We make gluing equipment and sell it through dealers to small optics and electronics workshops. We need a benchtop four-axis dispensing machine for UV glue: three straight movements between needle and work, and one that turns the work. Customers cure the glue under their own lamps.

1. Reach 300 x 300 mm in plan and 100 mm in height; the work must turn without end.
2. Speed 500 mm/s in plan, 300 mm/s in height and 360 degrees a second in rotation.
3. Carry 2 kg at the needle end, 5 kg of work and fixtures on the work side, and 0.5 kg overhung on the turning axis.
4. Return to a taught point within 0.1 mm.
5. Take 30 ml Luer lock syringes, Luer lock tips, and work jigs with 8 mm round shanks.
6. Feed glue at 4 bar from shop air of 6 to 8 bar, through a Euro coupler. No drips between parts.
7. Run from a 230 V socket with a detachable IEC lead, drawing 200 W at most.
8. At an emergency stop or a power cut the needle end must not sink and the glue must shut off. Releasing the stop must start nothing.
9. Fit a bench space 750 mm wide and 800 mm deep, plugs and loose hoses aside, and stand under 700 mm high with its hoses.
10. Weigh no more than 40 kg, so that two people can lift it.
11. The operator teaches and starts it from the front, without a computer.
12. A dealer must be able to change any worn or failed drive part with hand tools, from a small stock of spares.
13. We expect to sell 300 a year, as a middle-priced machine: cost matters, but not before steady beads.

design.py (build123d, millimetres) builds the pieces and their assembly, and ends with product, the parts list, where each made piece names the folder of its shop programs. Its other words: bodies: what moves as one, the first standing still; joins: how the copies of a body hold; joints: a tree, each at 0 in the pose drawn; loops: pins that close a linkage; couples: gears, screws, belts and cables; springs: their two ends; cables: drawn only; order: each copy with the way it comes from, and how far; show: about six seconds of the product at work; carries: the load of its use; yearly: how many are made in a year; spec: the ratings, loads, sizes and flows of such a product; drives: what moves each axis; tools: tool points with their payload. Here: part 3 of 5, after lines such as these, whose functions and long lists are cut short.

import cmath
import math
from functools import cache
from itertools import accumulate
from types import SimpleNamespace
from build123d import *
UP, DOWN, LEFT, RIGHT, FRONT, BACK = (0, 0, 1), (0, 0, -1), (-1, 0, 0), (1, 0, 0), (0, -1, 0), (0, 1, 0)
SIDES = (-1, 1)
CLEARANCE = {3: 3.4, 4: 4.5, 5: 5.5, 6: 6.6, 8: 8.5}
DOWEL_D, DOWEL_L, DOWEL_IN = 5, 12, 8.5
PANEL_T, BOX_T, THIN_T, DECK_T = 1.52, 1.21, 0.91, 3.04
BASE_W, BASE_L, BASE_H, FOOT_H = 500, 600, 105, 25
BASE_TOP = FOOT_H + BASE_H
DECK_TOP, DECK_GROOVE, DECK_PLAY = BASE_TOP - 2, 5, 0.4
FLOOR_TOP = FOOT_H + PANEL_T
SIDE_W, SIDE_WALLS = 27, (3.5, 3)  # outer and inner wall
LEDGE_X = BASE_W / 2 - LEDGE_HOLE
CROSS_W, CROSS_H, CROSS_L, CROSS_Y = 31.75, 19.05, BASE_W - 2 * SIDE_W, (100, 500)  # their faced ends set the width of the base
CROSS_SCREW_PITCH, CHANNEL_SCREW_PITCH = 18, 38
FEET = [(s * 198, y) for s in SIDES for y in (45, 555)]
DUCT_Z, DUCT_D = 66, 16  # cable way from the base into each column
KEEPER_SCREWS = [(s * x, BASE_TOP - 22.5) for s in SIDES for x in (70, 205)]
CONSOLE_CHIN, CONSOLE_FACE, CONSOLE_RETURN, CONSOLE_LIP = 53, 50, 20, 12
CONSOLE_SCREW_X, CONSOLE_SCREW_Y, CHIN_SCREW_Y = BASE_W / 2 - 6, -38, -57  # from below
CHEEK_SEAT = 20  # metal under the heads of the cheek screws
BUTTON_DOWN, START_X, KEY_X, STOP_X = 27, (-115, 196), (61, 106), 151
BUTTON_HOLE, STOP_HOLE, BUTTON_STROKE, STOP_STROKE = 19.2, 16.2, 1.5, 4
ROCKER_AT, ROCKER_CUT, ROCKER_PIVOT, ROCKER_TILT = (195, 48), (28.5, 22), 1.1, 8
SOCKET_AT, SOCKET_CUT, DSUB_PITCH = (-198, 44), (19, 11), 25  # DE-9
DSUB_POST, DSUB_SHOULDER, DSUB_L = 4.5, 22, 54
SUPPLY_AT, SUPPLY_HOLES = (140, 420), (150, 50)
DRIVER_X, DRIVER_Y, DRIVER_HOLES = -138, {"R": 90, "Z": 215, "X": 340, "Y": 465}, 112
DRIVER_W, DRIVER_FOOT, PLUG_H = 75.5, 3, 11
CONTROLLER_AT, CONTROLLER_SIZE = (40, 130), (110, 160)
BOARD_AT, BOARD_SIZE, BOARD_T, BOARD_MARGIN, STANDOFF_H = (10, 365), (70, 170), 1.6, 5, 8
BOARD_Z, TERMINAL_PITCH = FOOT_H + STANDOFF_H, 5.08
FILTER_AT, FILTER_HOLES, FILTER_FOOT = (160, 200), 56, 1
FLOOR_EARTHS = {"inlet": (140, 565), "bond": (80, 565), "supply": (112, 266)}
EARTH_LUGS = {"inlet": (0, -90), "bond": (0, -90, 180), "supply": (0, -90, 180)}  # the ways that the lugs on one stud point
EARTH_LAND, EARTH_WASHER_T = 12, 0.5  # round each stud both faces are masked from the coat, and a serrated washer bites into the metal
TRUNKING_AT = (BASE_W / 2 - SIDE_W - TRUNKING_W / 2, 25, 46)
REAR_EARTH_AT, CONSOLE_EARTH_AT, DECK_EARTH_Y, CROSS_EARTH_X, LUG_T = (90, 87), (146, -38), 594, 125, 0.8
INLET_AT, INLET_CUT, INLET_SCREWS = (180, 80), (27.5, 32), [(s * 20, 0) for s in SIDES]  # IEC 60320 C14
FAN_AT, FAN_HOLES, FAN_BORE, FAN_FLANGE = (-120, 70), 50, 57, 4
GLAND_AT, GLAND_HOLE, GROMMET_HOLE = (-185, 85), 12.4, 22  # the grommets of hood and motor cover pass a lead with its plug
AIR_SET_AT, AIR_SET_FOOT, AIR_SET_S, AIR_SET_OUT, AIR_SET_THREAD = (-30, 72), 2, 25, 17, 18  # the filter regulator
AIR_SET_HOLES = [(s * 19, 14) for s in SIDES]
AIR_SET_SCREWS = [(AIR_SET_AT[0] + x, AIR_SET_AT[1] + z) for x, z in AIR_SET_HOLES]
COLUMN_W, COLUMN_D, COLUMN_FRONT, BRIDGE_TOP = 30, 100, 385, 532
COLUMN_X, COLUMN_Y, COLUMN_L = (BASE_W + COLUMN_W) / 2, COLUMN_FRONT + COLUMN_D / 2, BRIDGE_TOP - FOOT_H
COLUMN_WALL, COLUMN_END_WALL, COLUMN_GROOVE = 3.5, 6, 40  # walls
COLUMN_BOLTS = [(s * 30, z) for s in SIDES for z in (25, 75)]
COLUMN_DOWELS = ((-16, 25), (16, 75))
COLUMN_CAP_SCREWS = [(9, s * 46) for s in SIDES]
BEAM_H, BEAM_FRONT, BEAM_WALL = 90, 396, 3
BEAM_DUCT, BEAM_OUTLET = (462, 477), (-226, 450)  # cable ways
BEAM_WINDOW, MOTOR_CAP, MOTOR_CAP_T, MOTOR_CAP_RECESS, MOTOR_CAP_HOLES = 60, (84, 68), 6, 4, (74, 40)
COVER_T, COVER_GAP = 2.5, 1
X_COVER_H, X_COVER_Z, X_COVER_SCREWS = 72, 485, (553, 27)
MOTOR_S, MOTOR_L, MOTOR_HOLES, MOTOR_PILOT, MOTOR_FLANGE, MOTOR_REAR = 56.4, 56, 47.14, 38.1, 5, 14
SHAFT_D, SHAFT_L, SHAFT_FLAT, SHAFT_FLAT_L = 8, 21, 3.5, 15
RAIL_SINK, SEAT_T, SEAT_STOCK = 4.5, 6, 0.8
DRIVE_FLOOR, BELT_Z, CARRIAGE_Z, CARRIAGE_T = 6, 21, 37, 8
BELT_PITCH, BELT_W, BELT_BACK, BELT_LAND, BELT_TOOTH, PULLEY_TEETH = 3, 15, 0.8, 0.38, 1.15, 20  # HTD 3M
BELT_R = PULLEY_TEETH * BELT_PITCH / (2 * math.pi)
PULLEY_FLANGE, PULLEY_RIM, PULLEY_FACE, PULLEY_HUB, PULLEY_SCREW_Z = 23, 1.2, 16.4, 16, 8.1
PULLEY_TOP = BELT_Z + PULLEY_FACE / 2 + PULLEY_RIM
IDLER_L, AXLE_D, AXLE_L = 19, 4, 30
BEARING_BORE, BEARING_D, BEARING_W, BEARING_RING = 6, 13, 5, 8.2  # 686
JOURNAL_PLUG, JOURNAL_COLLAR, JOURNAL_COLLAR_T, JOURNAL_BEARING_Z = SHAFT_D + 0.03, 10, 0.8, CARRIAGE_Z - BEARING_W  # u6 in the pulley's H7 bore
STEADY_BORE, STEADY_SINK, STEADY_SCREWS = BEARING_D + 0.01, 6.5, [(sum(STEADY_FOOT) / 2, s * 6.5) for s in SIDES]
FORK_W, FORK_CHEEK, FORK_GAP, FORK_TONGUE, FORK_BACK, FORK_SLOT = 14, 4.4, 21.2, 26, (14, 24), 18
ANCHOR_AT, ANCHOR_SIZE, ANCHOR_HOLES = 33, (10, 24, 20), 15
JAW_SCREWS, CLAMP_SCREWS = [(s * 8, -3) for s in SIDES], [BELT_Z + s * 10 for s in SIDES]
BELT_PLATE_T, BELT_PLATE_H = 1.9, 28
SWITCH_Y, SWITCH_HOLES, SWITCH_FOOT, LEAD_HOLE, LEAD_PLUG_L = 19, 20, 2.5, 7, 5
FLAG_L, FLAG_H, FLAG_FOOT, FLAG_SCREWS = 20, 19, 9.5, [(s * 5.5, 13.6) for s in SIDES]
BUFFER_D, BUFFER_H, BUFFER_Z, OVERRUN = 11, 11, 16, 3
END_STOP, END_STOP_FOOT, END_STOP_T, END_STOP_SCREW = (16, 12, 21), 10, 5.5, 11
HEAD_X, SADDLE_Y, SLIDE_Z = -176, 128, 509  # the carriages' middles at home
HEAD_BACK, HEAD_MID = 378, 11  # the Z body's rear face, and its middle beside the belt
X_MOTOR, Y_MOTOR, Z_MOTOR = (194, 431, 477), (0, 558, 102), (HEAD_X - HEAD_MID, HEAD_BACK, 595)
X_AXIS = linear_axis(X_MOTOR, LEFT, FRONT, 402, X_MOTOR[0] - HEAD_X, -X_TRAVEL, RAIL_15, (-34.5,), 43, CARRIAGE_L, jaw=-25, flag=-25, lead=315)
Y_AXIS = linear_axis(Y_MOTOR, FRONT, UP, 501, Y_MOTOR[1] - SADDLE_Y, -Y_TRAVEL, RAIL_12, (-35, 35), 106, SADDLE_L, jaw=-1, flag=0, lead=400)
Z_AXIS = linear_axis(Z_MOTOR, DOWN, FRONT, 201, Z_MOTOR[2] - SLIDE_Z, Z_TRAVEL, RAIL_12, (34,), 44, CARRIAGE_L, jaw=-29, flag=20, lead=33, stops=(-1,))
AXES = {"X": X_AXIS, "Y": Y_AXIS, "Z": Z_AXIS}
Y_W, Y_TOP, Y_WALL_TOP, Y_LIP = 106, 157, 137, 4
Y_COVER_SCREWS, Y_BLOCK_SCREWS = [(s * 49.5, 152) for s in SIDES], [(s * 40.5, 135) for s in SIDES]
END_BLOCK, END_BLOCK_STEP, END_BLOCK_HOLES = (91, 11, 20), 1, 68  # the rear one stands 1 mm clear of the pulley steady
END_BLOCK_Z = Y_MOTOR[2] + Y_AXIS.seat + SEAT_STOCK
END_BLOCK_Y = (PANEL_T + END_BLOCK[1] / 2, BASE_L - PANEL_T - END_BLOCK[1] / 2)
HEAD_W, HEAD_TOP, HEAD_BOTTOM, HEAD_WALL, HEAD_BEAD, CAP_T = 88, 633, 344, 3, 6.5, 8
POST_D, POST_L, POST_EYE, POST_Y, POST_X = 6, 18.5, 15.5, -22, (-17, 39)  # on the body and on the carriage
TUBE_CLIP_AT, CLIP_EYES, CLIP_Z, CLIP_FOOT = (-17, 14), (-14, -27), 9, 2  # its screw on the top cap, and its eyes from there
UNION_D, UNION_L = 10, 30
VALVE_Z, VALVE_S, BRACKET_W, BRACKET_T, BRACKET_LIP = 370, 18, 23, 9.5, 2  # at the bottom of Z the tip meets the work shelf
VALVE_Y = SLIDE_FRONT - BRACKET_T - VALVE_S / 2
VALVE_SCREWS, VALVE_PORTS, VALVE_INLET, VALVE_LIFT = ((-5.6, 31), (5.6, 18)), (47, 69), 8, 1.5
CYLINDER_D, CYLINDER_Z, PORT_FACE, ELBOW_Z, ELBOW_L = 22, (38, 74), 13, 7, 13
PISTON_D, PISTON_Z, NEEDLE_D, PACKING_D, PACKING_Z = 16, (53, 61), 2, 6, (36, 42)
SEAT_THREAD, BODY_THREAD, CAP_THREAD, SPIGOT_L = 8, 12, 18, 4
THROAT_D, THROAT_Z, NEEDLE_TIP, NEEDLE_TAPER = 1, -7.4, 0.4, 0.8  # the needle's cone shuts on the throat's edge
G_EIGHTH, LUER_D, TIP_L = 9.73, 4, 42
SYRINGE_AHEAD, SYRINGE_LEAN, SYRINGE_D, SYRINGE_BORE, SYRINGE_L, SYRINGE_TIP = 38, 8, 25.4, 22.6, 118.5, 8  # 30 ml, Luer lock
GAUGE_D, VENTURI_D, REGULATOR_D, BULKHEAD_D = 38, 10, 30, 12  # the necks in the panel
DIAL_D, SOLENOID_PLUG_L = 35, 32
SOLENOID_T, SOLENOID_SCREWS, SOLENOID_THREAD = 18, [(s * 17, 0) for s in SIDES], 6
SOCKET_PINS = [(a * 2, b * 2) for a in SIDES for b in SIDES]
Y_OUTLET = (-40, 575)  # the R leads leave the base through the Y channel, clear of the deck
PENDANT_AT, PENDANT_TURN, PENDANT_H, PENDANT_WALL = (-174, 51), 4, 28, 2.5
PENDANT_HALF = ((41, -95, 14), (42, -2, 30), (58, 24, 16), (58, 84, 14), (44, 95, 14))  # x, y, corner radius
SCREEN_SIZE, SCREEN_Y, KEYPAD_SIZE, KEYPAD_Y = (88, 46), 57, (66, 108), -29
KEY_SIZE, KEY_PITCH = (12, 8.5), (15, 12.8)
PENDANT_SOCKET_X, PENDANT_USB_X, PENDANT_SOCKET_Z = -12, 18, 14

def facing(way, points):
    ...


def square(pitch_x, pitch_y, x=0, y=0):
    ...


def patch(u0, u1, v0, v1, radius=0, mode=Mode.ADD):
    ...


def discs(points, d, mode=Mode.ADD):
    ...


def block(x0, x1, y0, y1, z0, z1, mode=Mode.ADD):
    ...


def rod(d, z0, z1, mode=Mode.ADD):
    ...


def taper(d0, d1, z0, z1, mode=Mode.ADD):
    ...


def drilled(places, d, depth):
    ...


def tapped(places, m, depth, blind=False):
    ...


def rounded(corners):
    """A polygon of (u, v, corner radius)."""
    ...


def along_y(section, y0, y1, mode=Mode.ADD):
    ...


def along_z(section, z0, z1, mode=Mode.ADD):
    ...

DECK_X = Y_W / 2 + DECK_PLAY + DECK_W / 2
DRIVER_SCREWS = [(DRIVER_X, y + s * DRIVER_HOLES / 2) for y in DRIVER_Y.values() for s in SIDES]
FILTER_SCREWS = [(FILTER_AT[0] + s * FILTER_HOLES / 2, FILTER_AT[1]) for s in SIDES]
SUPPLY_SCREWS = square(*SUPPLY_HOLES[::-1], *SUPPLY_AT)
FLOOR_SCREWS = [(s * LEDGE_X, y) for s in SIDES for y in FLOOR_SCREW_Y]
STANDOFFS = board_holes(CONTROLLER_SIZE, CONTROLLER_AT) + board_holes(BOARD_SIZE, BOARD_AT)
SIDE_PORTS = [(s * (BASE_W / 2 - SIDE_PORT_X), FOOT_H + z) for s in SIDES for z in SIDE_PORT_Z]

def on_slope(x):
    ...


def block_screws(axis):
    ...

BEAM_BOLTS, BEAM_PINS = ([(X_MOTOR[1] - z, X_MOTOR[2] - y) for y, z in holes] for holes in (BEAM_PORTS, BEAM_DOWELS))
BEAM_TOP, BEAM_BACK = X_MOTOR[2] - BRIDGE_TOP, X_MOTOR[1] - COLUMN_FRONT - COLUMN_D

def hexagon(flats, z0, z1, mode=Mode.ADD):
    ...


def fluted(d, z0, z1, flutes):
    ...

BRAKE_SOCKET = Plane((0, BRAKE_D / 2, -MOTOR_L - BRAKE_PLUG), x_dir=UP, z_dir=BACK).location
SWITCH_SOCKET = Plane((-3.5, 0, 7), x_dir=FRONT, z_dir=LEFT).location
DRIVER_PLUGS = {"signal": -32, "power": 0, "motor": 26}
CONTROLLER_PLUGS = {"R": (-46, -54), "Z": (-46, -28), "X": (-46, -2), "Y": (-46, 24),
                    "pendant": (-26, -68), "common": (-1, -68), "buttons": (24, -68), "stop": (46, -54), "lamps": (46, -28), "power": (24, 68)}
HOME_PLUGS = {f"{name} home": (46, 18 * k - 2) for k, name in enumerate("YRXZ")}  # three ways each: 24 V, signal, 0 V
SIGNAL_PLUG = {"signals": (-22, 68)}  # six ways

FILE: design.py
def make_fan_frame():
    with BuildPart() as frame:
        for z in (0, 25 - FAN_FLANGE):
            with BuildSketch(Plane.XY.offset(z)):
                RectangleRounded(60, 60, 4)
                discs(square(FAN_HOLES, FAN_HOLES), 4.3, Mode.SUBTRACT)
            extrude(amount=FAN_FLANGE)
        rod(59.6, 0, 25)
        rod(FAN_BORE, 0, 25, Mode.SUBTRACT)
        rod(28, 0, 3)
        with PolarLocations(0, 2, 0, 180):
            block(-29, 29, -1.5, 1.5, 0, 2)
    return frame.part


def make_fan_rotor():
    with BuildPart() as rotor:
        rod(28, 3, 23)
        with Locations((0, 0, 13)), PolarLocations(19, 7):
            Box(15, 18, 1.2, rotation=(55, 0, 0))
    return rotor.part


def make_ring_terminal():
    with BuildPart() as terminal:
        rod(8.5, 0, LUG_T)
        block(0, 9, -2, 2, 0, LUG_T)
        rod(4.3, 0, LUG_T, Mode.SUBTRACT)
        with Locations(*facing(RIGHT, [(0, 0, 3)])):
            rod(5.6, 7.5, 17.5)
    return terminal.part


def d_shell(grow, z0, z1, mode=Mode.ADD):
    wide, narrow, high = 8.3 + grow, 7 + grow, 3.95 + grow
    along_z(rounded([(x, y, 2 + grow) for x, y in ((-narrow, -high), (narrow, -high), (wide, high), (-wide, high))]), z0, z1, mode)


DSUB_SCREWS = [(s * DSUB_PITCH / 2, 0) for s in SIDES]


def make_dsub_socket():
    with BuildPart() as socket:
        block(-15.5, 15.5, -6.25, 6.25, -DSUB_POST - 0.5, -PANEL_T)
        d_shell(0, -10, DSUB_POST)
        tapped(facing(UP, DSUB_SCREWS), 3, DSUB_POST + 0.5)
    return socket.part


def make_jack_post():
    with BuildPart() as post:
        hexagon(4.8, 0, DSUB_POST)
        rod(3, -DSUB_POST, 0)
        rod(3, 0.7, DSUB_POST, Mode.SUBTRACT)
    return post.part


def make_dsub_plug():
    with BuildPart() as plug:
        d_shell(0.6, 0.5, DSUB_POST)
        d_shell(0, 0.5, DSUB_POST, Mode.SUBTRACT)
        for width, height, top in ((33, 16, DSUB_SHOULDER), (18, 15, 40)):
            with BuildSketch(Plane.XY.offset(DSUB_POST)):
                RectangleRounded(width, height, 3)
            extrude(amount=top - DSUB_POST)
        taper(9, 7, 40, DSUB_L)
        for k in range(4):  # strain relief
            rod(11 - 0.7 * k, 41 + 3 * k, 42.8 + 3 * k)
        drilled(facing(DOWN, DSUB_SCREWS), 3.2, DSUB_SHOULDER)
    return plug.part


def make_thumb_screw():
    with BuildPart() as screw:
        rod(3, 1.3, DSUB_SHOULDER)
        rod(5, DSUB_SHOULDER, 32)
        fluted(6.4, 32, 44, 10)
    return screw.part


# Bought: needle valve. Origin: the foot of its fluid body

def make_valve_body():
    half = VALVE_S / 2
    with BuildPart() as body:
        block(-half, half, -half, half, 0, CYLINDER_Z[0])
        chamfer(body.edges().filter_by(Axis.Z), 0.5)
        rod(BODY_THREAD, 0, PACKING_Z[1])
        rod(5, 0, 24, Mode.SUBTRACT)
        rod(NEEDLE_D + 0.1, 24, PACKING_Z[0], Mode.SUBTRACT)
        rod(PACKING_D, *PACKING_Z, Mode.SUBTRACT)
        rod(SEAT_THREAD, 0, SPIGOT_L - 1, Mode.SUBTRACT)
        inlet = facing(FRONT, [(0, -half, VALVE_INLET)])
        drilled(inlet, G_EIGHTH, 5.5)
        drilled(inlet, 3, half)
        drilled(facing(FRONT, [(x, -half, z) for x, z in VALVE_SCREWS]), CLEARANCE[3], VALVE_S)
    return body.part


def make_valve_cylinder():
    ports = facing(FRONT, [(0, -PORT_FACE, z) for z in VALVE_PORTS])
    with BuildPart() as cylinder:
        rod(CYLINDER_D, *CYLINDER_Z)
        block(-5, 5, -PORT_FACE, 0, CYLINDER_Z[0] + 3, CYLINDER_Z[1])
        rod(CAP_THREAD, CYLINDER_Z[1], CYLINDER_Z[1] + SPIGOT_L)
        rod(PISTON_D, CYLINDER_Z[0] + 6, CYLINDER_Z[1] + SPIGOT_L, Mode.SUBTRACT)
        rod(NEEDLE_D + 0.1, *CYLINDER_Z, Mode.SUBTRACT)
        rod(BODY_THREAD, CYLINDER_Z[0], PACKING_Z[1], Mode.SUBTRACT)
        tapped(ports, 5, 4)
        drilled(ports, 2, PORT_FACE - 4)
    return cylinder.part


def make_valve_cap():
    top = CYLINDER_Z[1]
    with BuildPart() as cap:
        rod(CYLINDER_D, top, top + 7)
        chamfer(cap.edges().filter_by(GeomType.CIRCLE), 0.8)
        rod(5, top, top + 7, Mode.SUBTRACT)
        rod(CAP_THREAD, top, top + SPIGOT_L, Mode.SUBTRACT)
    return cap.part


def make_valve_adjuster():
    top = CYLINDER_Z[1] + 7
    with BuildPart() as adjuster:
        rod(5, PISTON_Z[1] + VALVE_LIFT, top + 6)
        fluted(12, top, top + 3, 20)
        fluted(13, top + 5.5, top + 14.5, 20)
    return adjuster.part


def make_valve_needle():
    middle = sum(PISTON_Z) / 2
    tip, shank = (THROAT_Z + (d - THROAT_D) / NEEDLE_TAPER for d in (NEEDLE_TIP, NEEDLE_D))
    with BuildPart() as needle:
        taper(NEEDLE_TIP, NEEDLE_D, tip, shank)
        rod(NEEDLE_D, shank, middle)
        rod(PISTON_D - 3, *PISTON_Z)
        for end, s in zip(PISTON_Z, SIDES):
            rod(PISTON_D - 0.1, middle + s, end)
    return needle.part


def make_valve_seat():
    with BuildPart() as seat:
        hexagon(12, -6, 0)
        rod(9, -14, -6)
        rod(LUER_D, -21, -14)
        rod(SEAT_THREAD, 0, SPIGOT_L - 1)
        rod(5, -4, SPIGOT_L, Mode.SUBTRACT)
        taper(THROAT_D, 5, THROAT_Z, -4, Mode.SUBTRACT)
        rod(THROAT_D, -21, THROAT_Z, Mode.SUBTRACT)
    return seat.part


def make_tip_hub():
    with BuildPart() as hub:
        rod(7.6, -16, -14)
        taper(4.6, 6.4, -24, -16)
        taper(2, 4.6, -28, -24)
        rod(LUER_D, -21.5, -14, Mode.SUBTRACT)
        rod(0.9, -28, -21, Mode.SUBTRACT)
    return hub.part


def make_air_elbow():
    with BuildPart() as elbow:
        rod(5, -3.5, 0)
        hexagon(8, 0, 2)
        rod(8, 2, ELBOW_Z)
        with Locations(*facing(RIGHT, [(0, 0, ELBOW_Z)])):
            rod(9.4, -4.5, ELBOW_L - 3)
            rod(7.5, 0, ELBOW_L)
            rod(9.4, ELBOW_L - 1.5, ELBOW_L)
            rod(6, 3, ELBOW_L, Mode.SUBTRACT)
            rod(2.4, -1.5, 3, Mode.SUBTRACT)
        rod(2, -3.5, ELBOW_Z, Mode.SUBTRACT)
    return elbow.part


def make_glue_elbow():
    corner = SYRINGE_AHEAD - VALVE_S / 2
    with BuildPart() as elbow:
        rod(G_EIGHTH, -5, corner)
        hexagon(12, 0, 6)
        hexagon(12, 13, 21)
        block(-6, 6, -6, 6, corner - 6, corner + 6)
        chamfer(elbow.edges().group_by(Axis.Z)[-1], 2)
        with Locations(*facing(BACK, [(0, 0, corner)])):
            rod(8, 0, SYRINGE_TIP)
            hexagon(11, SYRINGE_TIP, 2 * SYRINGE_TIP)
            rod(LUER_D, SYRINGE_TIP - 0.5, 2 * SYRINGE_TIP, Mode.SUBTRACT)
            rod(3.4, -2, SYRINGE_TIP, Mode.SUBTRACT)
        rod(3, -5, corner, Mode.SUBTRACT)
    return elbow.part


def make_syringe():
    with BuildPart() as barrel:
        rod(LUER_D, 0, SYRINGE_TIP)
        rod(10, SYRINGE_TIP, 13)
        taper(10, SYRINGE_D, 13, 18)
        rod(SYRINGE_D, 18, SYRINGE_L)
        with BuildSketch(Plane.XY.offset(SYRINGE_L)):
            SlotOverall(41, SYRINGE_D + 2)
        extrude(amount=-2.5)
        rod(SYRINGE_BORE, 19, SYRINGE_L, Mode.SUBTRACT)
        taper(2.2, SYRINGE_BORE, 13, 19, Mode.SUBTRACT)
        rod(2.2, 0, 13, Mode.SUBTRACT)
    return barrel.part


def make_syringe_cap():
    """A bayonet head. Origin: the barrel's mouth."""
    half = [(4, 10, 0), (24, 4, 2), (24, -5, 1), (16, -5, 0), (16, -2.6, 0), (21.5, -2.6, 0), (21.5, 0, 0)]
    with BuildPart() as cap:
        along_y(rounded(half + [(-x, z, r) for x, z, r in half[::-1]]), -7, 7)
        taper(SYRINGE_D + 2, 12, 0, 7)
        rod(SYRINGE_BORE, -9, 0)
        rod(7, 0, 22)
        fluted(10, 13, 20, 10)
        rod(2.4, -9, 22, Mode.SUBTRACT)
        rod(4, 14, 22, Mode.SUBTRACT)
    return cap.part


def make_tube_clip():
    with BuildPart() as clip:
        with BuildSketch(Plane.XZ):
            patch(CLIP_EYES[0], 5, 0, CLIP_FOOT)
            for grow, mode in ((3, Mode.ADD), (0, Mode.SUBTRACT)):
                for x, d in zip(CLIP_EYES, (13, UNION_D - 0.08)):
                    discs([(x, CLIP_Z)], d + grow, mode)
        extrude(amount=5, both=True)
        rod(CLEARANCE[3], 0, CLIP_FOOT, Mode.SUBTRACT)
    return clip.part


def make_tube_union():
    with BuildPart() as union:
        rod(UNION_D, 3 - UNION_L / 2, UNION_L / 2 - 3)
        rod(6, -UNION_L / 2, UNION_L / 2)
        for s in SIDES:
            rod(UNION_D - 0.5, s * (UNION_L / 2 - 1.5), s * UNION_L / 2)
        rod(4, -UNION_L / 2, UNION_L / 2, Mode.SUBTRACT)
    return union.part


# Bought: air box. Origin: on the panel's outer face. A port is the mouth of a 4 mm push-in fitting and its way out

REGULATOR_PORTS = {"in": ((12, -7, -54), DOWN), "through": ((12, 11, -54), DOWN), "gauge": ((-12, 0, -54), DOWN), "out": ((-10, 28, -38), BACK)}
VENTURI_PORTS = {"supply": ((0, 0, -43), DOWN), "suction": ((-17, 0, -22), LEFT), "exhaust": ((0, 17, -28), BACK)}
SHUT_OFF_PORTS = {"in": ((0, -16, -13), FRONT), "out": ((0, 0, -28), DOWN)}
SOLENOID_PORTS = {"P": ((0, -21, 9), FRONT), "A": ((8, 21, 9), BACK), "B": ((-8, 21, 9), BACK)}
FEED_VALVE_PORTS = {"P": ((8, -21, 9), FRONT), "R": ((-8, -21, 9), FRONT), "A": ((-8, 21, 9), BACK)}
BRANCH_PORTS = {"solenoid": ((-4.7, 0, 22), UP), "venturi": ((4.7, 0, 22), UP)}
GAUGE_PORTS = {"in": ((0, 0, -34), DOWN)}
BULKHEAD_PORTS = {"outer": ((0, 0, 13), UP), "inner": ((0, 0, -20), DOWN)}


def push_ins(ports):
    for at, way in ports.values():
        with Locations(*facing(way, [at])):
            rod(9, -8.5, 0)
            rod(4, -7, 0, Mode.SUBTRACT)


def make_gauge_case():
    with BuildPart() as case:
        rod(GAUGE_D + 4, 0, 6)
        fillet(case.edges().sort_by(Axis.Z)[-1], 2)
        rod(GAUGE_D, -20, 0)
        hexagon(12, -26, -20)
        push_ins(GAUGE_PORTS)
        rod(DIAL_D, 1, 6, Mode.SUBTRACT)
        rod(1.5, 0, 3.6)  # the pointer's spindle
    return case.part


def make_gauge_dial():
    with BuildPart() as dial:
        rod(DIAL_D, 1, 1.6)
        rod(2.5, 1, 1.6, Mode.SUBTRACT)
        with BuildSketch(Plane.XY.offset(1.6)):
            with PolarLocations(DIAL_D / 2 - 2, 21, -45, 270, endpoint=True):
                Rectangle(1.6, 0.3)
            with PolarLocations(DIAL_D / 2 - 2.8, 6, -45, 270, endpoint=True):
                Rectangle(3.4, 0.6)
        extrude(amount=-0.3, mode=Mode.SUBTRACT)
    return dial.part


def make_gauge_pointer():
    with BuildPart() as pointer:
        rod(4, 1.8, 3.6)
        with BuildSketch(Plane.XY.offset(2.4)):
            Polygon((-1, -6), (1, -6), (0.2, 14), (-0.2, 14), align=None, rotation=135)
        extrude(amount=0.4)
        rod(1.5, 0, 3.6, Mode.SUBTRACT)
    return pointer.part


def make_gauge_window():
    with BuildPart() as window:
        rod(DIAL_D, 4.5, 5.5)
    return window.part


def make_regulator():
    with BuildPart() as body:
        block(-20, 20, -20, 20, -46, -BOX_T)
        chamfer(body.edges().filter_by(Axis.Z), 3)
        rod(REGULATOR_D, -BOX_T, 9)
        rod(22, 9, 33)
        push_ins(REGULATOR_PORTS)
    return body.part


def make_regulator_knob():
    with BuildPart() as knob:
        rod(26, 9, 37)
        fillet(knob.edges().sort_by(Axis.Z)[-1], 1.5)
        fluted(28.5, 20, 35, 16)
        rod(18, 36.4, 37, Mode.SUBTRACT)
        rod(22, 9, 33, Mode.SUBTRACT)
    return knob.part


def make_venturi():
    with BuildPart() as body:
        block(-9, 9, -9, 9, -35, -BOX_T)
        rod(VENTURI_D, -BOX_T, 10)
        rod(5, 10, 26)
        push_ins(VENTURI_PORTS)
    return body.part


def make_venturi_knob():
    with BuildPart() as knob:
        fluted(VENTURI_D, 20, 30, 14)
        rod(5, 20, 26, Mode.SUBTRACT)
    return knob.part


def make_shut_off():
    with BuildPart() as body:
        block(-8, 8, -8, 8, -20, -BOX_T)
        rod(BULKHEAD_D, -BOX_T, 19)
        rod(4, 19, 23)
        push_ins(SHUT_OFF_PORTS)
        drilled(facing(LEFT, [(-8, 0, -13)]), 2.5, 6)  # when shut, it vents the syringe here
    return body.part


def make_shut_off_knob():
    with BuildPart() as knob:
        rod(11, 19, 25)
        fluted(17, 22, 25, 8)
        rod(4, 19, 23, Mode.SUBTRACT)
    return knob.part


def make_bulkhead(tube):
    with BuildPart() as union:
        hexagon(14, 0, 4)
        rod(BULKHEAD_D, -12, 10)
        rod(tube + 2, 10, 13)
        rod(tube + 5, 11.5, 13)
        rod(9, -20, -12)
        rod(3, -20, 13, Mode.SUBTRACT)
        rod(tube, 2, 13, Mode.SUBTRACT)
        rod(4, -20, -13, Mode.SUBTRACT)
    return union.part


def make_branch():
    """Origin: the mouth of the fitting that its stem is pushed into."""
    with BuildPart() as branch:
        rod(4, -7, 4)
        with BuildSketch(Plane.XY.offset(4)):
            SlotOverall(18, 8)
        extrude(amount=10)
        push_ins(BRANCH_PORTS)
    return branch.part

# The filter regulator hangs on the rear panel and is set to 5 bar
AIR_SET_INLET = Plane((-AIR_SET_S / 2, 0, AIR_SET_OUT), z_dir=LEFT).location
AIR_SET_PORT = ((30, 0, AIR_SET_OUT), RIGHT)
AIR_SET_BONNET, AIR_SET_BOWL = (Plane((0, s * AIR_SET_S / 2, AIR_SET_OUT), z_dir=(0, s, 0)).location for s in (1, -1))


def make_filter_regulator():
    half = AIR_SET_S / 2
    with BuildPart() as body:
        with BuildSketch():
            patch(-24, 24, -half, 19, 3)
            discs(AIR_SET_HOLES, CLEARANCE[3], Mode.SUBTRACT)
        extrude(amount=AIR_SET_FOOT)
        block(-half, half, -half, half, 0, AIR_SET_OUT + half)
        drilled([AIR_SET_INLET], G_EIGHTH, 8)
        drilled([AIR_SET_BONNET, AIR_SET_BOWL], AIR_SET_THREAD, SPIGOT_L)
        with Locations(*facing(RIGHT, [AIR_SET_PORT[0]])):
            rod(12, -18, 0)
            rod(6, -12, 0, Mode.SUBTRACT)
    return body.part


def make_filter_regulator_knob():
    with BuildPart() as knob:
        with Locations(AIR_SET_BONNET):
            rod(AIR_SET_THREAD, -SPIGOT_L, 0)
            rod(18, 0, 12)
            taper(21, 19, 12, 28)
    return knob.part


def make_filter_bowl():
    with BuildPart() as bowl:
        with Locations(AIR_SET_BOWL):
            rod(AIR_SET_THREAD, -SPIGOT_L, 0)
            taper(23, 20, 0, 36)
            rod(8, 36, 46)  # drain cock
            taper(19, 16, 2, 34, Mode.SUBTRACT)
            rod(14, -SPIGOT_L, 2, Mode.SUBTRACT)
    return bowl.part


def make_air_inlet():
    with BuildPart() as inlet:
        rod(G_EIGHTH, -7, 0)
        hexagon(14, 0, 5)
        for d, low, top in ((12, 5, 13), (10, 5, 25), (12, 16, 20)):  # Euro coupler plug
            rod(d, low, top)
        rod(5, -7, 25, Mode.SUBTRACT)
    return inlet.part


def make_silencer():
    with BuildPart() as silencer:
        rod(6, 2, 16)
        rod(8, 16, 30)
        chamfer(silencer.edges().sort_by(Axis.Z)[-1], 1)
        rod(4, 2, 27, Mode.SUBTRACT)
    return silencer.part


def make_solenoid_socket():
    with BuildPart() as socket:
        rod(15, 0, 2)
        rod(BULKHEAD_D, -8, 7)
        rod(9, 1, 7, Mode.SUBTRACT)
        with Locations(*SOCKET_PINS):
            rod(1.2, -11, 6)
    return socket.part


def make_solenoid_plug():
    with BuildPart() as plug:
        fluted(15, 2.5, 11, 16)
        rod(11.5, 11, 26)
        block(-7, 7, -3.5, 3.5, 26, SOLENOID_PLUG_L)
        rod(BULKHEAD_D, 2.5, 7, Mode.SUBTRACT)
    return plug.part


def make_solenoid_valve(ports, exhausts=()):
    with BuildPart() as body:
        block(-24, 24, -13, 13, 0, SOLENOID_T)
        push_ins(ports)
        for at in facing(FRONT, [(x, -13, SOLENOID_T / 2) for x in exhausts]):  # sintered silencers
            with Locations(at):
                taper(8, 6, 0, 7)
        tapped(facing(DOWN, SOLENOID_SCREWS), 3, SOLENOID_THREAD)
    return body.part


def make_solenoid_coil():
    with BuildPart() as coil:
        block(24, 54, -11, 11, 0.5, SOLENOID_T + 1)
        fillet(coil.edges().filter_by(Axis.X), 2)
        block(34, 46, -18, -11, 4, 14)  # plug
    return coil.part


# Bought: teach pendant. Origin: the middle of its back

def pendant_outline(inset=0):
    with BuildSketch() as outline:
        add(rounded(list(PENDANT_HALF) + [(-x, y, r) for x, y, r in PENDANT_HALF[::-1]]))
        if inset:
            offset(amount=-inset)
    return outline.sketch


PENDANT_END = PENDANT_HALF[0][1]


def pendant_shell(keep):
    with BuildPart() as shell:
        along_z(pendant_outline(), 0, PENDANT_H)
        fillet(shell.edges().group_by(Axis.Z)[-1], 5)
        fillet(shell.edges().group_by(Axis.Z)[0], 4)
        along_z(pendant_outline(PENDANT_WALL), PENDANT_WALL, PENDANT_H - PENDANT_WALL, Mode.SUBTRACT)
        with Locations((-30, 70), (30, 70)):
            rod(10, DECK_TOP - BASE_TOP, 0)
        with BuildSketch(Plane.XY.offset(PENDANT_H)):
            with Locations((0, SCREEN_Y)):
                RectangleRounded(*SCREEN_SIZE, 2)
        extrude(amount=-PENDANT_WALL, mode=Mode.SUBTRACT)
        with BuildSketch(Plane.XY.offset(PENDANT_H)):
            with Locations((0, KEYPAD_Y)):
                RectangleRounded(*KEYPAD_SIZE, 4)
        extrude(amount=-0.8, mode=Mode.SUBTRACT)
        along_z(key_outlines(0.2), PENDANT_H - PENDANT_WALL, PENDANT_H, Mode.SUBTRACT)
        with Locations((0, PENDANT_END, PENDANT_SOCKET_Z)):
            block(PENDANT_SOCKET_X - 15.5, PENDANT_SOCKET_X + 15.5, -1, 6, -6.25, 6.25, Mode.SUBTRACT)
            block(PENDANT_USB_X - 7.2, PENDANT_USB_X + 7.2, -1, 6, -3.5, 3.5, Mode.SUBTRACT)
        split(bisect_by=Plane.XY.offset(PENDANT_SOCKET_Z), keep=keep)
    return shell.part


def key_outlines(play=0):
    (width, height), (across, down) = KEY_SIZE, KEY_PITCH
    with BuildSketch() as keys:
        for y, pitch, columns, rows in ((-down / 2, across, 4, 7), (3.5 * down, 1.5 * across, 3, 1)):
            with Locations((0, KEYPAD_Y + y)), GridLocations(pitch, down, columns, rows):
                RectangleRounded(width + 2 * play, height + 2 * play, 2)
    return keys.sketch


def make_pendant_back():
    return pendant_shell(Keep.BOTTOM)


def make_pendant_front():
    return pendant_shell(Keep.TOP)


def make_pendant_keys():
    under = PENDANT_H - PENDANT_WALL
    with BuildPart() as mat:
        with BuildSketch(Plane.XY.offset(under)):
            with Locations((0, KEYPAD_Y)):
                Rectangle(*KEYPAD_SIZE)
        extrude(amount=-2)
        along_z(key_outlines(), under, PENDANT_H + 0.4)
    return mat.part


def make_pendant_screen():
    with BuildPart() as screen:
        with BuildSketch(Plane.XY.offset(PENDANT_H - 1)):
            with Locations((0, SCREEN_Y)):
                RectangleRounded(*SCREEN_SIZE, 2)
        extrude(amount=-PENDANT_WALL - 1)
    return screen.part


def make_pendant_board():
    top = PENDANT_H - PENDANT_WALL - 2
    with BuildPart() as board:
        along_z(pendant_outline(PENDANT_WALL), top - BOARD_T, top)
        block(-10, 10, 30, 50, top - BOARD_T - 1.6, top)
    return board.part


def make_pendant_usb():
    with BuildPart() as socket:
        block(-7.2, 7.2, -3.5, 3.5, -14, 0)
        block(-6.25, 6.25, -2.55, 2.55, -9, 0, Mode.SUBTRACT)  # USB A
        block(-5.5, 5.5, 0.3, 2.1, -9, -0.5)
    return socket.part


# Where every copy lies, what it moves with, and when it goes in.
# Set screws, and the screws of rails, motors, carriages and tensioners, are fitted with medium thread lock

PLACES, BODIES, JOINS, JOINTS, COUPLES, LOOPS, DRIVES = {}, {"frame": []}, [], [], [], [], []
SCREW_KINDS = {"Cap": "ISO4762", "Button": "ISO7380", "Countersunk": "ISO10642", "Set": "ISO4026", "Hexagon": "ISO4017"}


def frame(origin, z, x=RIGHT):
    return Plane(origin, x_dir=x, z_dir=z).location


def point(place, local=(0, 0, 0)):
    return [round(c, 3) for c in (place * Pos(*local)).position]


def heading(place, local=UP):
    return [round(c, 5) for c in (place * Pos(*local)).position - place.position]


def on(place, way, points):
    return [place * at for at in facing(way, points)]


def put(name, places, body="frame"):
    """Places copies of a piece and gives their names."""
    places = places if isinstance(places, list) else [places]
    known = PLACES.setdefault(name, [])
    names = [f"{name}-{len(known) + k + 1}" for k in range(len(places))]
    known += places
    BODIES.setdefault(body, []).extend(names)
    return names


def unit(names, place, body="frame"):
    return [copy for name in names for copy in put(name, place, body)]


def last(name):
    return f"{name}-{len(PLACES[name])}"


def joined(copies, to, how):
    JOINS.extend([copy, to, how] for copy in copies)
    return copies


def joint(name, kind, base, moves, place, way=UP, **words):
    JOINTS.append({"name": name, "type": kind, "on": base, "moves": moves, "at": point(place), "axis": heading(place, way), **words})


def fit(copies, way, travel=40):
    return [{"put": copies, "from": list(way), "travel": travel}]


def worked_in(copies, how):
    return [{"put": copies, "in_place": how}]


def insert(name, places, body="frame", travel=12):
    """Each goes in along its own axis."""
    ways = {}
    for copy, place in zip(put(name, places, body), places):
        ways.setdefault(tuple(heading(place)), []).append(copy)
    if " screw M" in name:
        travel = int(name.rpartition("x")[2]) + 2
    return [step for way, copies in ways.items() for step in fit(copies, way, travel)]


def group(name, steps, way, travel):
    return [{"group": name, "steps": steps}, *fit([f"@{name}"], way, travel)]


def bush(name, holder, way, at, body="frame"):
    return fit(joined(put(name, facing(way, [at]), body), holder, "snap"), way, 12)


def clinch_nuts(places, sheet):
    return fit(joined(put("Clinch nut", places), sheet, "press"), heading(places[0]), 6)  # the sheet flows into the nut's groove


def dowels(places, holder, body="frame", depth=DOWEL_IN):
    return fit(joined(put("Dowel", [at * Pos(Z=-depth) for at in places], body), holder, "press"), heading(places[0]), DOWEL_L)


def lead_plug(name, at, holder, body):
    return fit(joined(put(name, at, body), holder, "press"), heading(at), 6)  # a keyed plug with a friction lock


def buffer(at, body):
    return fit(unit(("Buffer", "Buffer stud"), at, body), heading(at), 12)


MOTOR_TURN = {"X": -90, "Y": 0, "Z": 180, "R": -90}  # so that each plug faces its cable


def drive_pulley(at, base, rotor):
    """The pulley is fastened on the bench, and goes in with its motor through the pilot bore."""
    bearing, out = at * Pos(Z=JOURNAL_BEARING_Z), heading(at)
    steps = [*fit(put("Pulley", at, rotor), out),
             *fit(joined(put("Pulley journal", at * Pos(Z=PULLEY_TOP), rotor), last("Pulley"), "press"), out, 12),
             *fit(joined(put("Bearing inner ring", bearing, rotor), last("Pulley journal"), "press") + put("Bearing outer ring", bearing, base), out, 10)]
    joined([last("Bearing inner ring")], last("Pulley journal"), "glue")  # retaining compound keeps the ring on its light fit
    return [*group(f"{rotor} pulley", steps, out, 25),
            *insert("Set screw M4x5", on(at, LEFT, [(-SHAFT_FLAT - 5, 0, PULLEY_SCREW_Z)]), rotor),
            *insert("Set screw M4x4", on(at, FRONT, [(0, -SHAFT_D / 2 - 4, PULLEY_SCREW_Z)]), rotor)]


def motor(name, at, base, rotor, **ratings):
    case, braked = at * Rot(Z=MOTOR_TURN[name]), name == "Z"
    caps, stator, shaft = (f"{'Brake motor' if braked else 'Motor'} {piece}" for piece in ("caps", "stator", "shaft"))
    steps = [*fit(unit([caps, stator] + ["Brake"] * braked, case, base) + put(shaft, at, rotor), UP),
             *fit(joined(put("Motor plug", case, base), last(caps), "press"), heading(case, FRONT), 10)]  # a keyed plug with a friction lock
    if name in AXES:
        steps += drive_pulley(at, base, rotor)
    DRIVES.append({"joint": name, "by": [last(stator), last(shaft)], **ratings, "brake": braked})
    return [*group(f"{name} motor", steps, heading(at, DOWN), 100),
            *insert("Cap screw M4x10", on(at, DOWN, [(*p, -MOTOR_FLANGE) for p in square(MOTOR_HOLES, MOTOR_HOLES)]), base)]


def belt_set(name, base, carrier):
    """Idler, fork and jaw are put on the endless belt on the bench."""
    axis, wheel = AXES[name], f"{name} idler"
    at, out, aside = axis.at, axis.shaft, heading(axis.at, BACK)
    idler, jaw, back = at * Pos(axis.idler, 0, BELT_Z), axis.home + axis.jaw, -BELT_R - BELT_BACK

    def bearing(way):
        """A bearing with its captive spacer."""
        end = idler * frame(Vector(way) * IDLER_L / 2, way)
        rings = end * Pos(Z=-BEARING_W)
        steps = [*fit(joined(put("Bearing outer ring", rings, wheel), last("Idler"), "press") + put("Bearing inner ring", rings, base), out),
                 *fit(joined(put("Idler spacer", end, base), last("Bearing inner ring"), "press"), heading(end), 8)]
        return group(f"{wheel} {'upper' if way is UP else 'lower'} bearing", steps, heading(end), 10)

    joint(wheel, "hinge", base, wheel, idler)
    return [*fit(put("Idler", idler, wheel), out),
            *bearing(DOWN),
            *fit(put("Idler sleeve", idler * Pos(Z=BEARING_W - IDLER_L / 2), base), out, 20),
            *bearing(UP),
            *worked_in(put(f"{name} belt", at, base), "wound"),  # the endless belt is only laid round the idler
            *fit(put("Idler fork", at * Pos(axis.idler, 0, DRIVE_FLOOR), base), axis.along),
            *fit(joined(put("Idler axle", at * Pos(axis.idler, 0, DRIVE_FLOOR), base), last("Idler fork"), "press"), out),
            *fit(put("Belt jaw", at * Pos(jaw, 0, CARRIAGE_Z), carrier), out),
            *fit(put("Belt plate", at * frame((jaw, back, BELT_Z), FRONT), carrier), [-c for c in aside], 10),
            *insert("Button screw M3x10", on(at, FRONT, [(jaw, back - BELT_PLATE_T, z) for z in CLAMP_SCREWS]), carrier)]


def linear_drive(name, trough, base, carrier, plate, speed):
    """Guides, motor, belt and carriage of X, Y or Z."""
    axis, rotor = AXES[name], f"{name} rotor"
    at, out, rail, anchor = axis.at, axis.shaft, axis.rail, axis.idler + ANCHOR_AT
    home, switch = at * Pos(axis.home, 0, CARRIAGE_Z), at * Pos(axis.home + axis.flag, SWITCH_Y, DRIVE_FLOOR)
    stops = [at * stop for stop in axis.stops]
    sense = -1  # each axis counts up toward its motor
    end = math.copysign(1, axis.home - axis.middle)  # the blocks run on at the rail's nearer end
    steps = [*bush("Lead bush", trough, out, point(at, (axis.lead, SWITCH_Y, DRIVE_FLOOR)), base),
             *fit(put("Home switch", switch, base), out),
             *insert("Button screw M3x8", on(switch, UP, [(s * SWITCH_HOLES / 2, 0, SWITCH_FOOT) for s in SIDES]), base),
             *lead_plug("Sensor plug", switch * SWITCH_SOCKET, last("Home switch"), base),
             *fit(put(f"{name} rail", [at * Pos(axis.middle, y, axis.seat) for y in axis.rails], base), out),
             *insert(f"Cap screw M3x{rail.h}", on(at, UP, [(x, y, axis.seat + rail.h - RAIL_SINK) for y in axis.rails for x in axis.rail_holes]), base)]
    for x, y in sorted(axis.blocks, key=lambda p: end * p[0]):
        run = axis.middle + end * (axis.length + rail.block_l + 2) / 2 - axis.home - x
        steps.append({"put": put(f"Rail block {rail.w}", at * Pos(axis.home + x, y, axis.seat), carrier), "path": [heading(at, (run, 0, 0)), heading(at, (0, 0, 40))]})
    for k, stop in enumerate(stops, 1):
        steps += group(f"{name} stop {k}", fit(put("End stop", stop, base), out) + buffer(*on(stop, LEFT, [(0, 0, BUFFER_Z)]), base), out, 40)
    steps += [*insert("Cap screw M5x16", [stop * Pos(END_STOP_SCREW, 0, END_STOP_FOOT) for stop in stops], base),
              *motor(name, at, base, rotor, rated=60, peak=125, speed=speed),
              *group(f"{name} belt set", belt_set(name, base, carrier), out, 50),
              *fit(put("Pulley steady", at * Pos(Z=DRIVE_FLOOR), base), out),
              *insert("Cap screw M4x30", on(at, UP, [(*p, CARRIAGE_Z - STEADY_SINK) for p in STEADY_SCREWS]), base),
              *fit(put("Tension anchor", at * Pos(anchor, 0, DRIVE_FLOOR), base), out),
              *insert("Cap screw M4x25", on(at, UP, [(anchor, s * ANCHOR_HOLES / 2, DRIVE_FLOOR + ANCHOR_SIZE[2]) for s in SIDES]), base),
              *insert("Hexagon screw M4x20", on(at, RIGHT, [(anchor + ANCHOR_SIZE[0] / 2, 0, BELT_Z)]), base),
              *insert("Cap screw M4x10", on(at, UP, [(axis.idler - FORK_SLOT, 0, DRIVE_FLOOR + FORK_CHEEK)]), base)]
    slide = [*fit(put(plate, home, carrier), out),
             *fit(put("Home flag", home * Pos(axis.flag, SWITCH_Y), carrier), heading(at, DOWN)),
             *insert("Button screw M3x6", on(home, DOWN, [(axis.flag + x, y, -THIN_T) for x, y in FLAG_SCREWS]), carrier)]
    if axis is Z_AXIS:
        steps += insert("Spring post", [at * Pos(POST_X[0], POST_Y, DRIVE_FLOOR)], base)
        slide += insert("Spring post", [home * frame((POST_X[1], POST_Y), DOWN)], carrier)
    steps += [*group(f"{name} slide", slide, out, 50),
              *insert("Cap screw M3x8", on(home, UP, [(*p, CARRIAGE_T - 3) for p in block_screws(axis)]), carrier),
              *insert("Cap screw M3x10", on(home, UP, [(axis.jaw + x, y, CARRIAGE_T - 3) for x, y in JAW_SCREWS]), carrier)]
    joint(name, "slide", base, carrier, at * Pos(axis.home, axis.rails[0], axis.seat + rail.h / 2), (sense, 0, 0), range=sorted((0, sense * axis.travel)))
    joint(rotor, "hinge", base, rotor, at)
    belt = f"{name} belt-1"
    COUPLES.append({"follows": rotor, "drive": name, "ratio": sense * 360 / (PULLEY_TEETH * BELT_PITCH), "between": [last("Pulley"), last("Belt jaw")], "belt": belt})
    COUPLES.append({"follows": f"{name} idler", "drive": rotor, "between": [last("Idler"), last("Pulley")], "belt": belt})
    return steps


def base_frame():
    plates = [frame((0, 0, BASE_TOP), FRONT), frame((0, BASE_L, BASE_TOP), BACK, LEFT)]
    steps = fit(put("Cross member", [Pos(0, y, Y_MOTOR[2]) for y in CROSS_Y]), UP)
    for s, name in zip(SIDES, ("Side rail left", "Side rail right")):
        out = (s, 0, 0)
        rail = [*fit(put(name, Pos(s * BASE_W / 2, 0, FOOT_H)), UP),
                *dowels(facing(out, [(s * BASE_W / 2, COLUMN_Y + y, FOOT_H + z) for y, z in COLUMN_DOWELS]), last(name)),
                *bush("Outlet bush", last(name), (-s, 0, 0), (s * (BASE_W / 2 - SIDE_W), COLUMN_Y, DUCT_Z))]
        steps += [*group(name.lower(), rail, out, 40),
                  *insert("Cap screw M5x25", facing(UP, [(s * LEDGE_X, y + k * CROSS_SCREW_PITCH / 2, Y_MOTOR[2]) for y in CROSS_Y for k in SIDES]))]
    return [*steps,
            *fit(joined(put("Mains trunking", Pos(*TRUNKING_AT)), "Side rail right-1", "glue"), LEFT),
            *earth_lugs("cross"),
            *insert("Button screw M4x8", [EARTHS["cross"] * Pos(Z=EARTH_WASHER_T + LUG_T)]),
            *fit(put("Y channel", Y_AXIS.at), UP),
            *insert("Countersunk screw M5x16", facing(UP, [(s * CHANNEL_SCREW_PITCH / 2, y, Y_MOTOR[2] + DRIVE_FLOOR) for y in CROSS_Y for s in SIDES])),
            *linear_drive("Y", "Y channel-1", "frame", "table", "Y saddle", 500),
            *bush("Channel bush", "Y channel-1", DOWN, (*Y_OUTLET, Y_MOTOR[2])),
            *bush("Long duct bush", "Y channel-1", UP, (*Y_OUTLET, END_BLOCK_Z)),
            *fit(put("Y end block", [Pos(0, y, END_BLOCK_Z) for y in END_BLOCK_Y]), UP),
            *insert("Cap screw M4x25", facing(UP, [(s * END_BLOCK_HOLES / 2, y, END_BLOCK_Z + END_BLOCK[2]) for y in END_BLOCK_Y for s in SIDES])),
            *insert("Y end plate", plates),
            *insert("Button screw M4x8", [at * Pos(x, z - BASE_TOP) for at in plates for x, z in Y_BLOCK_SCREWS]),
            *fit(put("Y cover", Pos(0, PANEL_T, Y_TOP)), UP),
            *insert("Button screw M3x8", [at * Pos(x, z - BASE_TOP) for at in plates for x, z in Y_COVER_SCREWS])]


SUPPLY = Pos(*SUPPLY_AT, FLOOR_TOP) * Rot(Z=-90)
EARTHS = {name: Pos(*p, FLOOR_TOP) for name, p in FLOOR_EARTHS.items()} | {
    "rear": frame((REAR_EARTH_AT[0], BASE_L, REAR_EARTH_AT[1]), FRONT), "console": Pos(*CONSOLE_EARTH_AT, FLOOR_TOP),
    "cross": frame((CROSS_EARTH_X, CROSS_Y[1], Y_MOTOR[2]), UP, BACK),
    **{side: frame((s * DECK_X, DECK_EARTH_Y, DECK_TOP - DECK_T), DOWN, FRONT) for s, side in zip(SIDES, ("left", "right"))}}
GLAND = frame((GLAND_AT[0], BASE_L + PANEL_T, GLAND_AT[1]), BACK)
AIR_SET = frame((AIR_SET_AT[0], BASE_L + PANEL_T, AIR_SET_AT[1]), BACK, LEFT)
INLET = frame((INLET_AT[0], BASE_L + PANEL_T, INLET_AT[1]), BACK, LEFT)
FAN = frame((FAN_AT[0], BASE_L, FAN_AT[1]), FRONT)
ROCKER = frame((ROCKER_AT[0], -CONSOLE_FACE, ROCKER_AT[1]), FRONT)
CONSOLE_SOCKET = frame((SOCKET_AT[0], -CONSOLE_FACE, SOCKET_AT[1]), FRONT)
STOP = Pos(Z=BASE_TOP) * on_slope(STOP_X)
BUTTONS = {name: Pos(Z=BASE_TOP) * on_slope(x) for name, x in zip(("left start", "right start", "purge", "reset"), START_X + KEY_X)}


def driver_plug(name, plug):
    return frame((DRIVER_X + DRIVER_W / 2, DRIVER_Y[name] + DRIVER_PLUGS[plug], FLOOR_TOP + 20), RIGHT, BACK)


def controller_plug(name):
    x, y = (CONTROLLER_PLUGS | HOME_PLUGS | SIGNAL_PLUG)[name]
    return Pos(*CONTROLLER_AT, BOARD_Z + BOARD_T) * Pos(x, y) * Rot(Z=90 if abs(x) > 40 else 0)


def behind(panel, t):
    return on(panel, DOWN, [(0, 0, -t)])


def lug_places(name):
    return [EARTHS[name] * Pos(Z=EARTH_WASHER_T + k * LUG_T) * Rot(Z=turn) for k, turn in enumerate(EARTH_LUGS.get(name, (0,)))]


def earth_lugs(name):
    return insert("Serrated washer", [EARTHS[name]]) + [step for at in lug_places(name) for step in insert("Earth terminal", [at])]


def earth_stud(name, t=PANEL_T):
    return insert("Button screw M4x12", behind(EARTHS[name], t)) + earth_lugs(name) + insert("Lock nut M4", [lug_places(name)[-1] * Pos(Z=LUG_T)])


def floor_group():
    steps = [*fit(put("Floor", Pos(Z=FOOT_H)), UP),
             *fit(joined(put("Standoff", [Pos(*p, FOOT_H) for p in STANDOFFS]), "Floor-1", "press"), DOWN, 12),  # clinched
             *clinch_nuts(facing(DOWN, [(*p, FOOT_H) for p in DRIVER_SCREWS + FILTER_SCREWS]), "Floor-1"),
             *[step for p in FEET for step in fit(unit(("Foot", "Foot stud"), Pos(*p, FOOT_H)), DOWN, 30)],
             *fit(put("Lock nut M8", [Pos(*p, FLOOR_TOP) for p in FEET]), UP, 30),
             *[step for name in FLOOR_EARTHS for step in earth_stud(name)],
             *fit(unit(("Power supply", "Power supply cover"), SUPPLY), UP),
             *insert("Button screw M4x5", facing(DOWN, [(*p, FOOT_H) for p in SUPPLY_SCREWS])),
             *fit(put("Mains filter", Pos(*FILTER_AT, FLOOR_TOP)) + put("Filter terminals", [Pos(*FILTER_AT, FLOOR_TOP) * Rot(Z=a) for a in (0, 180)]), UP),
             *insert("Button screw M3x4", facing(UP, [(*p, FLOOR_TOP + FILTER_FOOT) for p in FILTER_SCREWS]))]
    for name, y in DRIVER_Y.items():
        steps += fit(put("Stepper driver", Pos(DRIVER_X, y, FLOOR_TOP)) + put("Driver plug", [driver_plug(name, plug) for plug in DRIVER_PLUGS]), UP)
    return [*steps,
            *insert("Button screw M3x6", facing(UP, [(*p, FLOOR_TOP + DRIVER_FOOT) for p in DRIVER_SCREWS])),
            *fit(put("Controller", Pos(*CONTROLLER_AT, BOARD_Z)) + put("Controller plug", [controller_plug(name) for name in CONTROLLER_PLUGS])
                 + put("Home plug", [controller_plug(name) for name in HOME_PLUGS]) + put("Signal plug", controller_plug("signals")), UP),
            *fit(put("Interface board", Pos(*BOARD_AT, BOARD_Z)), UP),
            *insert("Button screw M3x6", facing(UP, [(*p, BOARD_Z + BOARD_T) for p in STANDOFFS]))]


def rear_group():
    holes = square(FAN_HOLES, FAN_HOLES)
    return [*fit(put("Rear panel", Pos(0, BASE_L, BASE_TOP)), BACK),
            *clinch_nuts(facing(FRONT, [(x, BASE_L, z) for x, z in KEEPER_SCREWS + AIR_SET_SCREWS]), "Rear panel-1"),
            *fit(put("Mains inlet", INLET), BACK),
            *insert("Button screw M3x10", on(INLET, UP, [(*p, 3) for p in INLET_SCREWS])),
            *insert("Lock nut M3", on(INLET, DOWN, [(*p, -PANEL_T) for p in INLET_SCREWS])),
            *fit(joined(put("Inlet boot", INLET), "Mains inlet-1", "press"), FRONT),
            *worked_in(joined(put("Inlet boot tie", INLET), "Inlet boot-1", "tie"), "tied"),
            *insert("Gland", [GLAND]),
            *insert("Gland nut", behind(GLAND, PANEL_T)),
            *earth_stud("rear"),
            *fit(unit(("Filter regulator", "Filter regulator knob", "Filter bowl"), AIR_SET), BACK),
            *insert("Button screw M3x6", facing(BACK, [(x, BASE_L + PANEL_T + AIR_SET_FOOT, z) for x, z in AIR_SET_SCREWS])),
            *insert("Air inlet", [AIR_SET * AIR_SET_INLET]),
            *fit(unit(("Fan frame", "Fan rotor"), FAN), FRONT),
            *insert("Button screw M4x12", on(FAN, DOWN, [(*p, -PANEL_T) for p in holes])),
            *[{"put": put("Lock nut M4", FAN * Pos(x, y, FAN_FLANGE)), "path": [[0, -8, 0], [x, 0, 0]]} for x, y in holes]]


def console_group():
    steps = fit(put("Console", Pos(Z=BASE_TOP)), FRONT) + earth_stud("console")
    for name, at in BUTTONS.items():
        ring = "Button lamp ring" if "start" in name else "Button ring"
        steps += fit(unit(("Button body", ring), at) + put("Button", at, name), heading(at), 45)
        steps += insert("Button nut", behind(at, PANEL_T), travel=38)
        # A spring inside the switch brings the button back
        joint(name, "slide", "frame", name, at, DOWN, range=[0, BUTTON_STROKE], holds_by=[last("Button body"), last("Button")])
    joint("emergency stop", "slide", "frame", "mushroom", STOP, DOWN, range=[0, STOP_STROKE], holds_by=["Stop body-1", "Stop head-1"])
    pivot = ROCKER * Pos(Z=ROCKER_PIVOT)
    joint("power switch", "hinge", "frame", "rocker", pivot, BACK, range=[-2 * ROCKER_TILT, 0], holds_by=["Rocker housing-1", "Rocker-1"])
    return [*steps,
            *fit(put("Stop body", STOP) + put("Stop head", STOP, "mushroom"), heading(STOP)),
            *insert("Stop nut", behind(STOP, PANEL_T)),
            *fit(put("Stop contacts", STOP), heading(STOP, DOWN), 10),
            *fit(joined(put("Rocker housing", ROCKER), "Console-1", "snap") + put("Rocker", pivot * Rot(Y=ROCKER_TILT), "rocker"), FRONT),
            *fit(joined(put("Rocker boot", ROCKER), "Rocker housing-1", "press"), BACK),
            *worked_in(joined(put("Rocker boot tie", ROCKER), "Rocker boot-1", "tie"), "tied"),
            *fit(put("D-sub socket", CONSOLE_SOCKET), BACK),
            *insert("Jack post", on(CONSOLE_SOCKET, UP, DSUB_SCREWS))]


def base_panels():
    return [*group("floor", floor_group(), DOWN, 60),
            *insert("Button screw M4x8", facing(DOWN, [(*p, FOOT_H) for p in FLOOR_SCREWS])),
            *group("rear", rear_group(), BACK, 50),
            *insert("Button screw M4x10", facing(BACK, [(x, BASE_L + PANEL_T, z) for x, z in SIDE_PORTS])),
            *fit(put("Console cheek left", Pos(-BASE_W / 2, 0, BASE_TOP)) + put("Console cheek right", Pos(BASE_W / 2, 0, BASE_TOP)), FRONT),
            *insert("Cap screw M4x30", facing(FRONT, [(x, -CHEEK_SEAT, z) for x, z in SIDE_PORTS])),
            *group("console", console_group(), FRONT, 80),
            *insert("Button screw M3x6", facing(DOWN, [(s * CONSOLE_SCREW_X, CONSOLE_SCREW_Y, FOOT_H) for s in SIDES])),
            *insert("Button screw M3x6", facing(DOWN, [(s * CONSOLE_SCREW_X, CHIN_SCREW_Y, BASE_TOP - CONSOLE_CHIN) for s in SIDES]))]


def decks():
    """The base stays open from above until every lead is plugged in; the R leads wait in their chain, which is laid down afterwards."""
    steps = []
    for s, side in zip(SIDES, ("left", "right")):
        deck = fit(put(f"Deck {side}", Pos(s * DECK_X, 0, DECK_TOP)), UP) + earth_stud(side, DECK_T)
        steps += group(f"{side} deck", deck, BACK, BASE_L + 10)
    return [*steps,
            {"put": put("Deck keeper", Pos(0, BASE_L, BASE_TOP)), "path": [[0, 2, 0], [0, 0, 60]]},
            *insert("Button screw M3x6", facing(BACK, [(x, BASE_L + 2 * PANEL_T, z) for x, z in KEEPER_SCREWS]))]


def bridge():
    cap = X_AXIS.at * Pos(Z=BEAM_BACK)
    caps = [frame((s * COLUMN_X, COLUMN_Y, z), way, (s, 0, 0)) for way, z in ((UP, BRIDGE_TOP), (DOWN, FOOT_H)) for s in SIDES]

    def through_column(s, bolts):
        return facing((s, 0, 0), [(s * (BASE_W / 2 + COLUMN_WALL), *p) for p in bolts])

    def post(s, name):
        """A column is pushed onto its dowels from the side."""
        out = (s, 0, 0)
        steps = fit(put(name, Pos(s * COLUMN_X, COLUMN_Y, FOOT_H)), UP) + bush("Short duct bush", last(name), (-s, 0, 0), (s * BASE_W / 2, *BEAM_DUCT))
        duct = put("Long duct bush", through_column(s, [(COLUMN_Y, DUCT_Z)]))
        return [*group(name.lower(), steps, out, 20),
                *insert("Cap screw M6x12", through_column(s, [(COLUMN_Y + y, FOOT_H + z) for y, z in COLUMN_BOLTS])),
                {"put": joined(duct, last(name.replace("Column", "Side rail")), "snap"), "path": [[s * 14, 0, 0], [0, 0, -DUCT_Z]]}]

    beam = [*fit(put("Beam", X_AXIS.at), UP),
            *[step for s in SIDES for step in dowels(facing((s, 0, 0), [(s * BASE_W / 2, *p) for p in BEAM_PINS]), "Beam-1")],
            *linear_drive("X", "Beam-1", "frame", "head", "X carriage", 500),
            *fit(put("X motor cap", cap), BACK),
            *insert("Cap screw M3x10", on(cap, DOWN, [(*p, -MOTOR_CAP_T) for p in square(*MOTOR_CAP_HOLES)])),
            *bush("Outlet bush", "Beam-1", UP, (*BEAM_OUTLET, BRIDGE_TOP))]
    return [*post(-1, "Column left"),
            {"group": "beam", "steps": beam}, {"put": ["@beam"], "path": [[10, 0, 0], [0, 0, BEAM_H + 20]]},
            *insert("Cap screw M5x16", through_column(-1, BEAM_BOLTS)),
            *post(1, "Column right"),
            *insert("Cap screw M5x16", through_column(1, BEAM_BOLTS)),
            *insert("Column cap", caps),
            *insert("Button screw M3x8", [at * Pos(*p, PANEL_T) for at in caps for p in COLUMN_CAP_SCREWS]),
            *fit(put("X cover", Pos(0, COLUMN_FRONT, X_COVER_Z)), FRONT),
            *insert("Button screw M3x8", facing(FRONT, [(x, COLUMN_FRONT - COVER_T, z) for x, z in square(*X_COVER_SCREWS, 0, X_COVER_Z)]))]


HEAD = Pos(HEAD_X, HEAD_BACK, HEAD_TOP)
CLIP = HEAD * Pos(*TUBE_CLIP_AT)
BRAKE_LEAD = Z_AXIS.at * Rot(Z=MOTOR_TURN["Z"]) * BRAKE_SOCKET
SPRING = Z_AXIS.at * frame((POST_X[0] + POST_D / 2, POST_Y, DRIVE_FLOOR + POST_EYE), RIGHT, BACK)
VALVE = Pos(HEAD_X, VALVE_Y, VALVE_Z)
AIR_ELBOWS = [VALVE * frame((0, -PORT_FACE, z), FRONT) for z in VALVE_PORTS]
GLUE_ELBOW = VALVE * frame((0, -VALVE_S / 2, VALVE_INLET), FRONT) * Rot(Z=SYRINGE_LEAN)
SYRINGE = GLUE_ELBOW * frame((0, SYRINGE_TIP, SYRINGE_AHEAD - VALVE_S / 2), BACK)
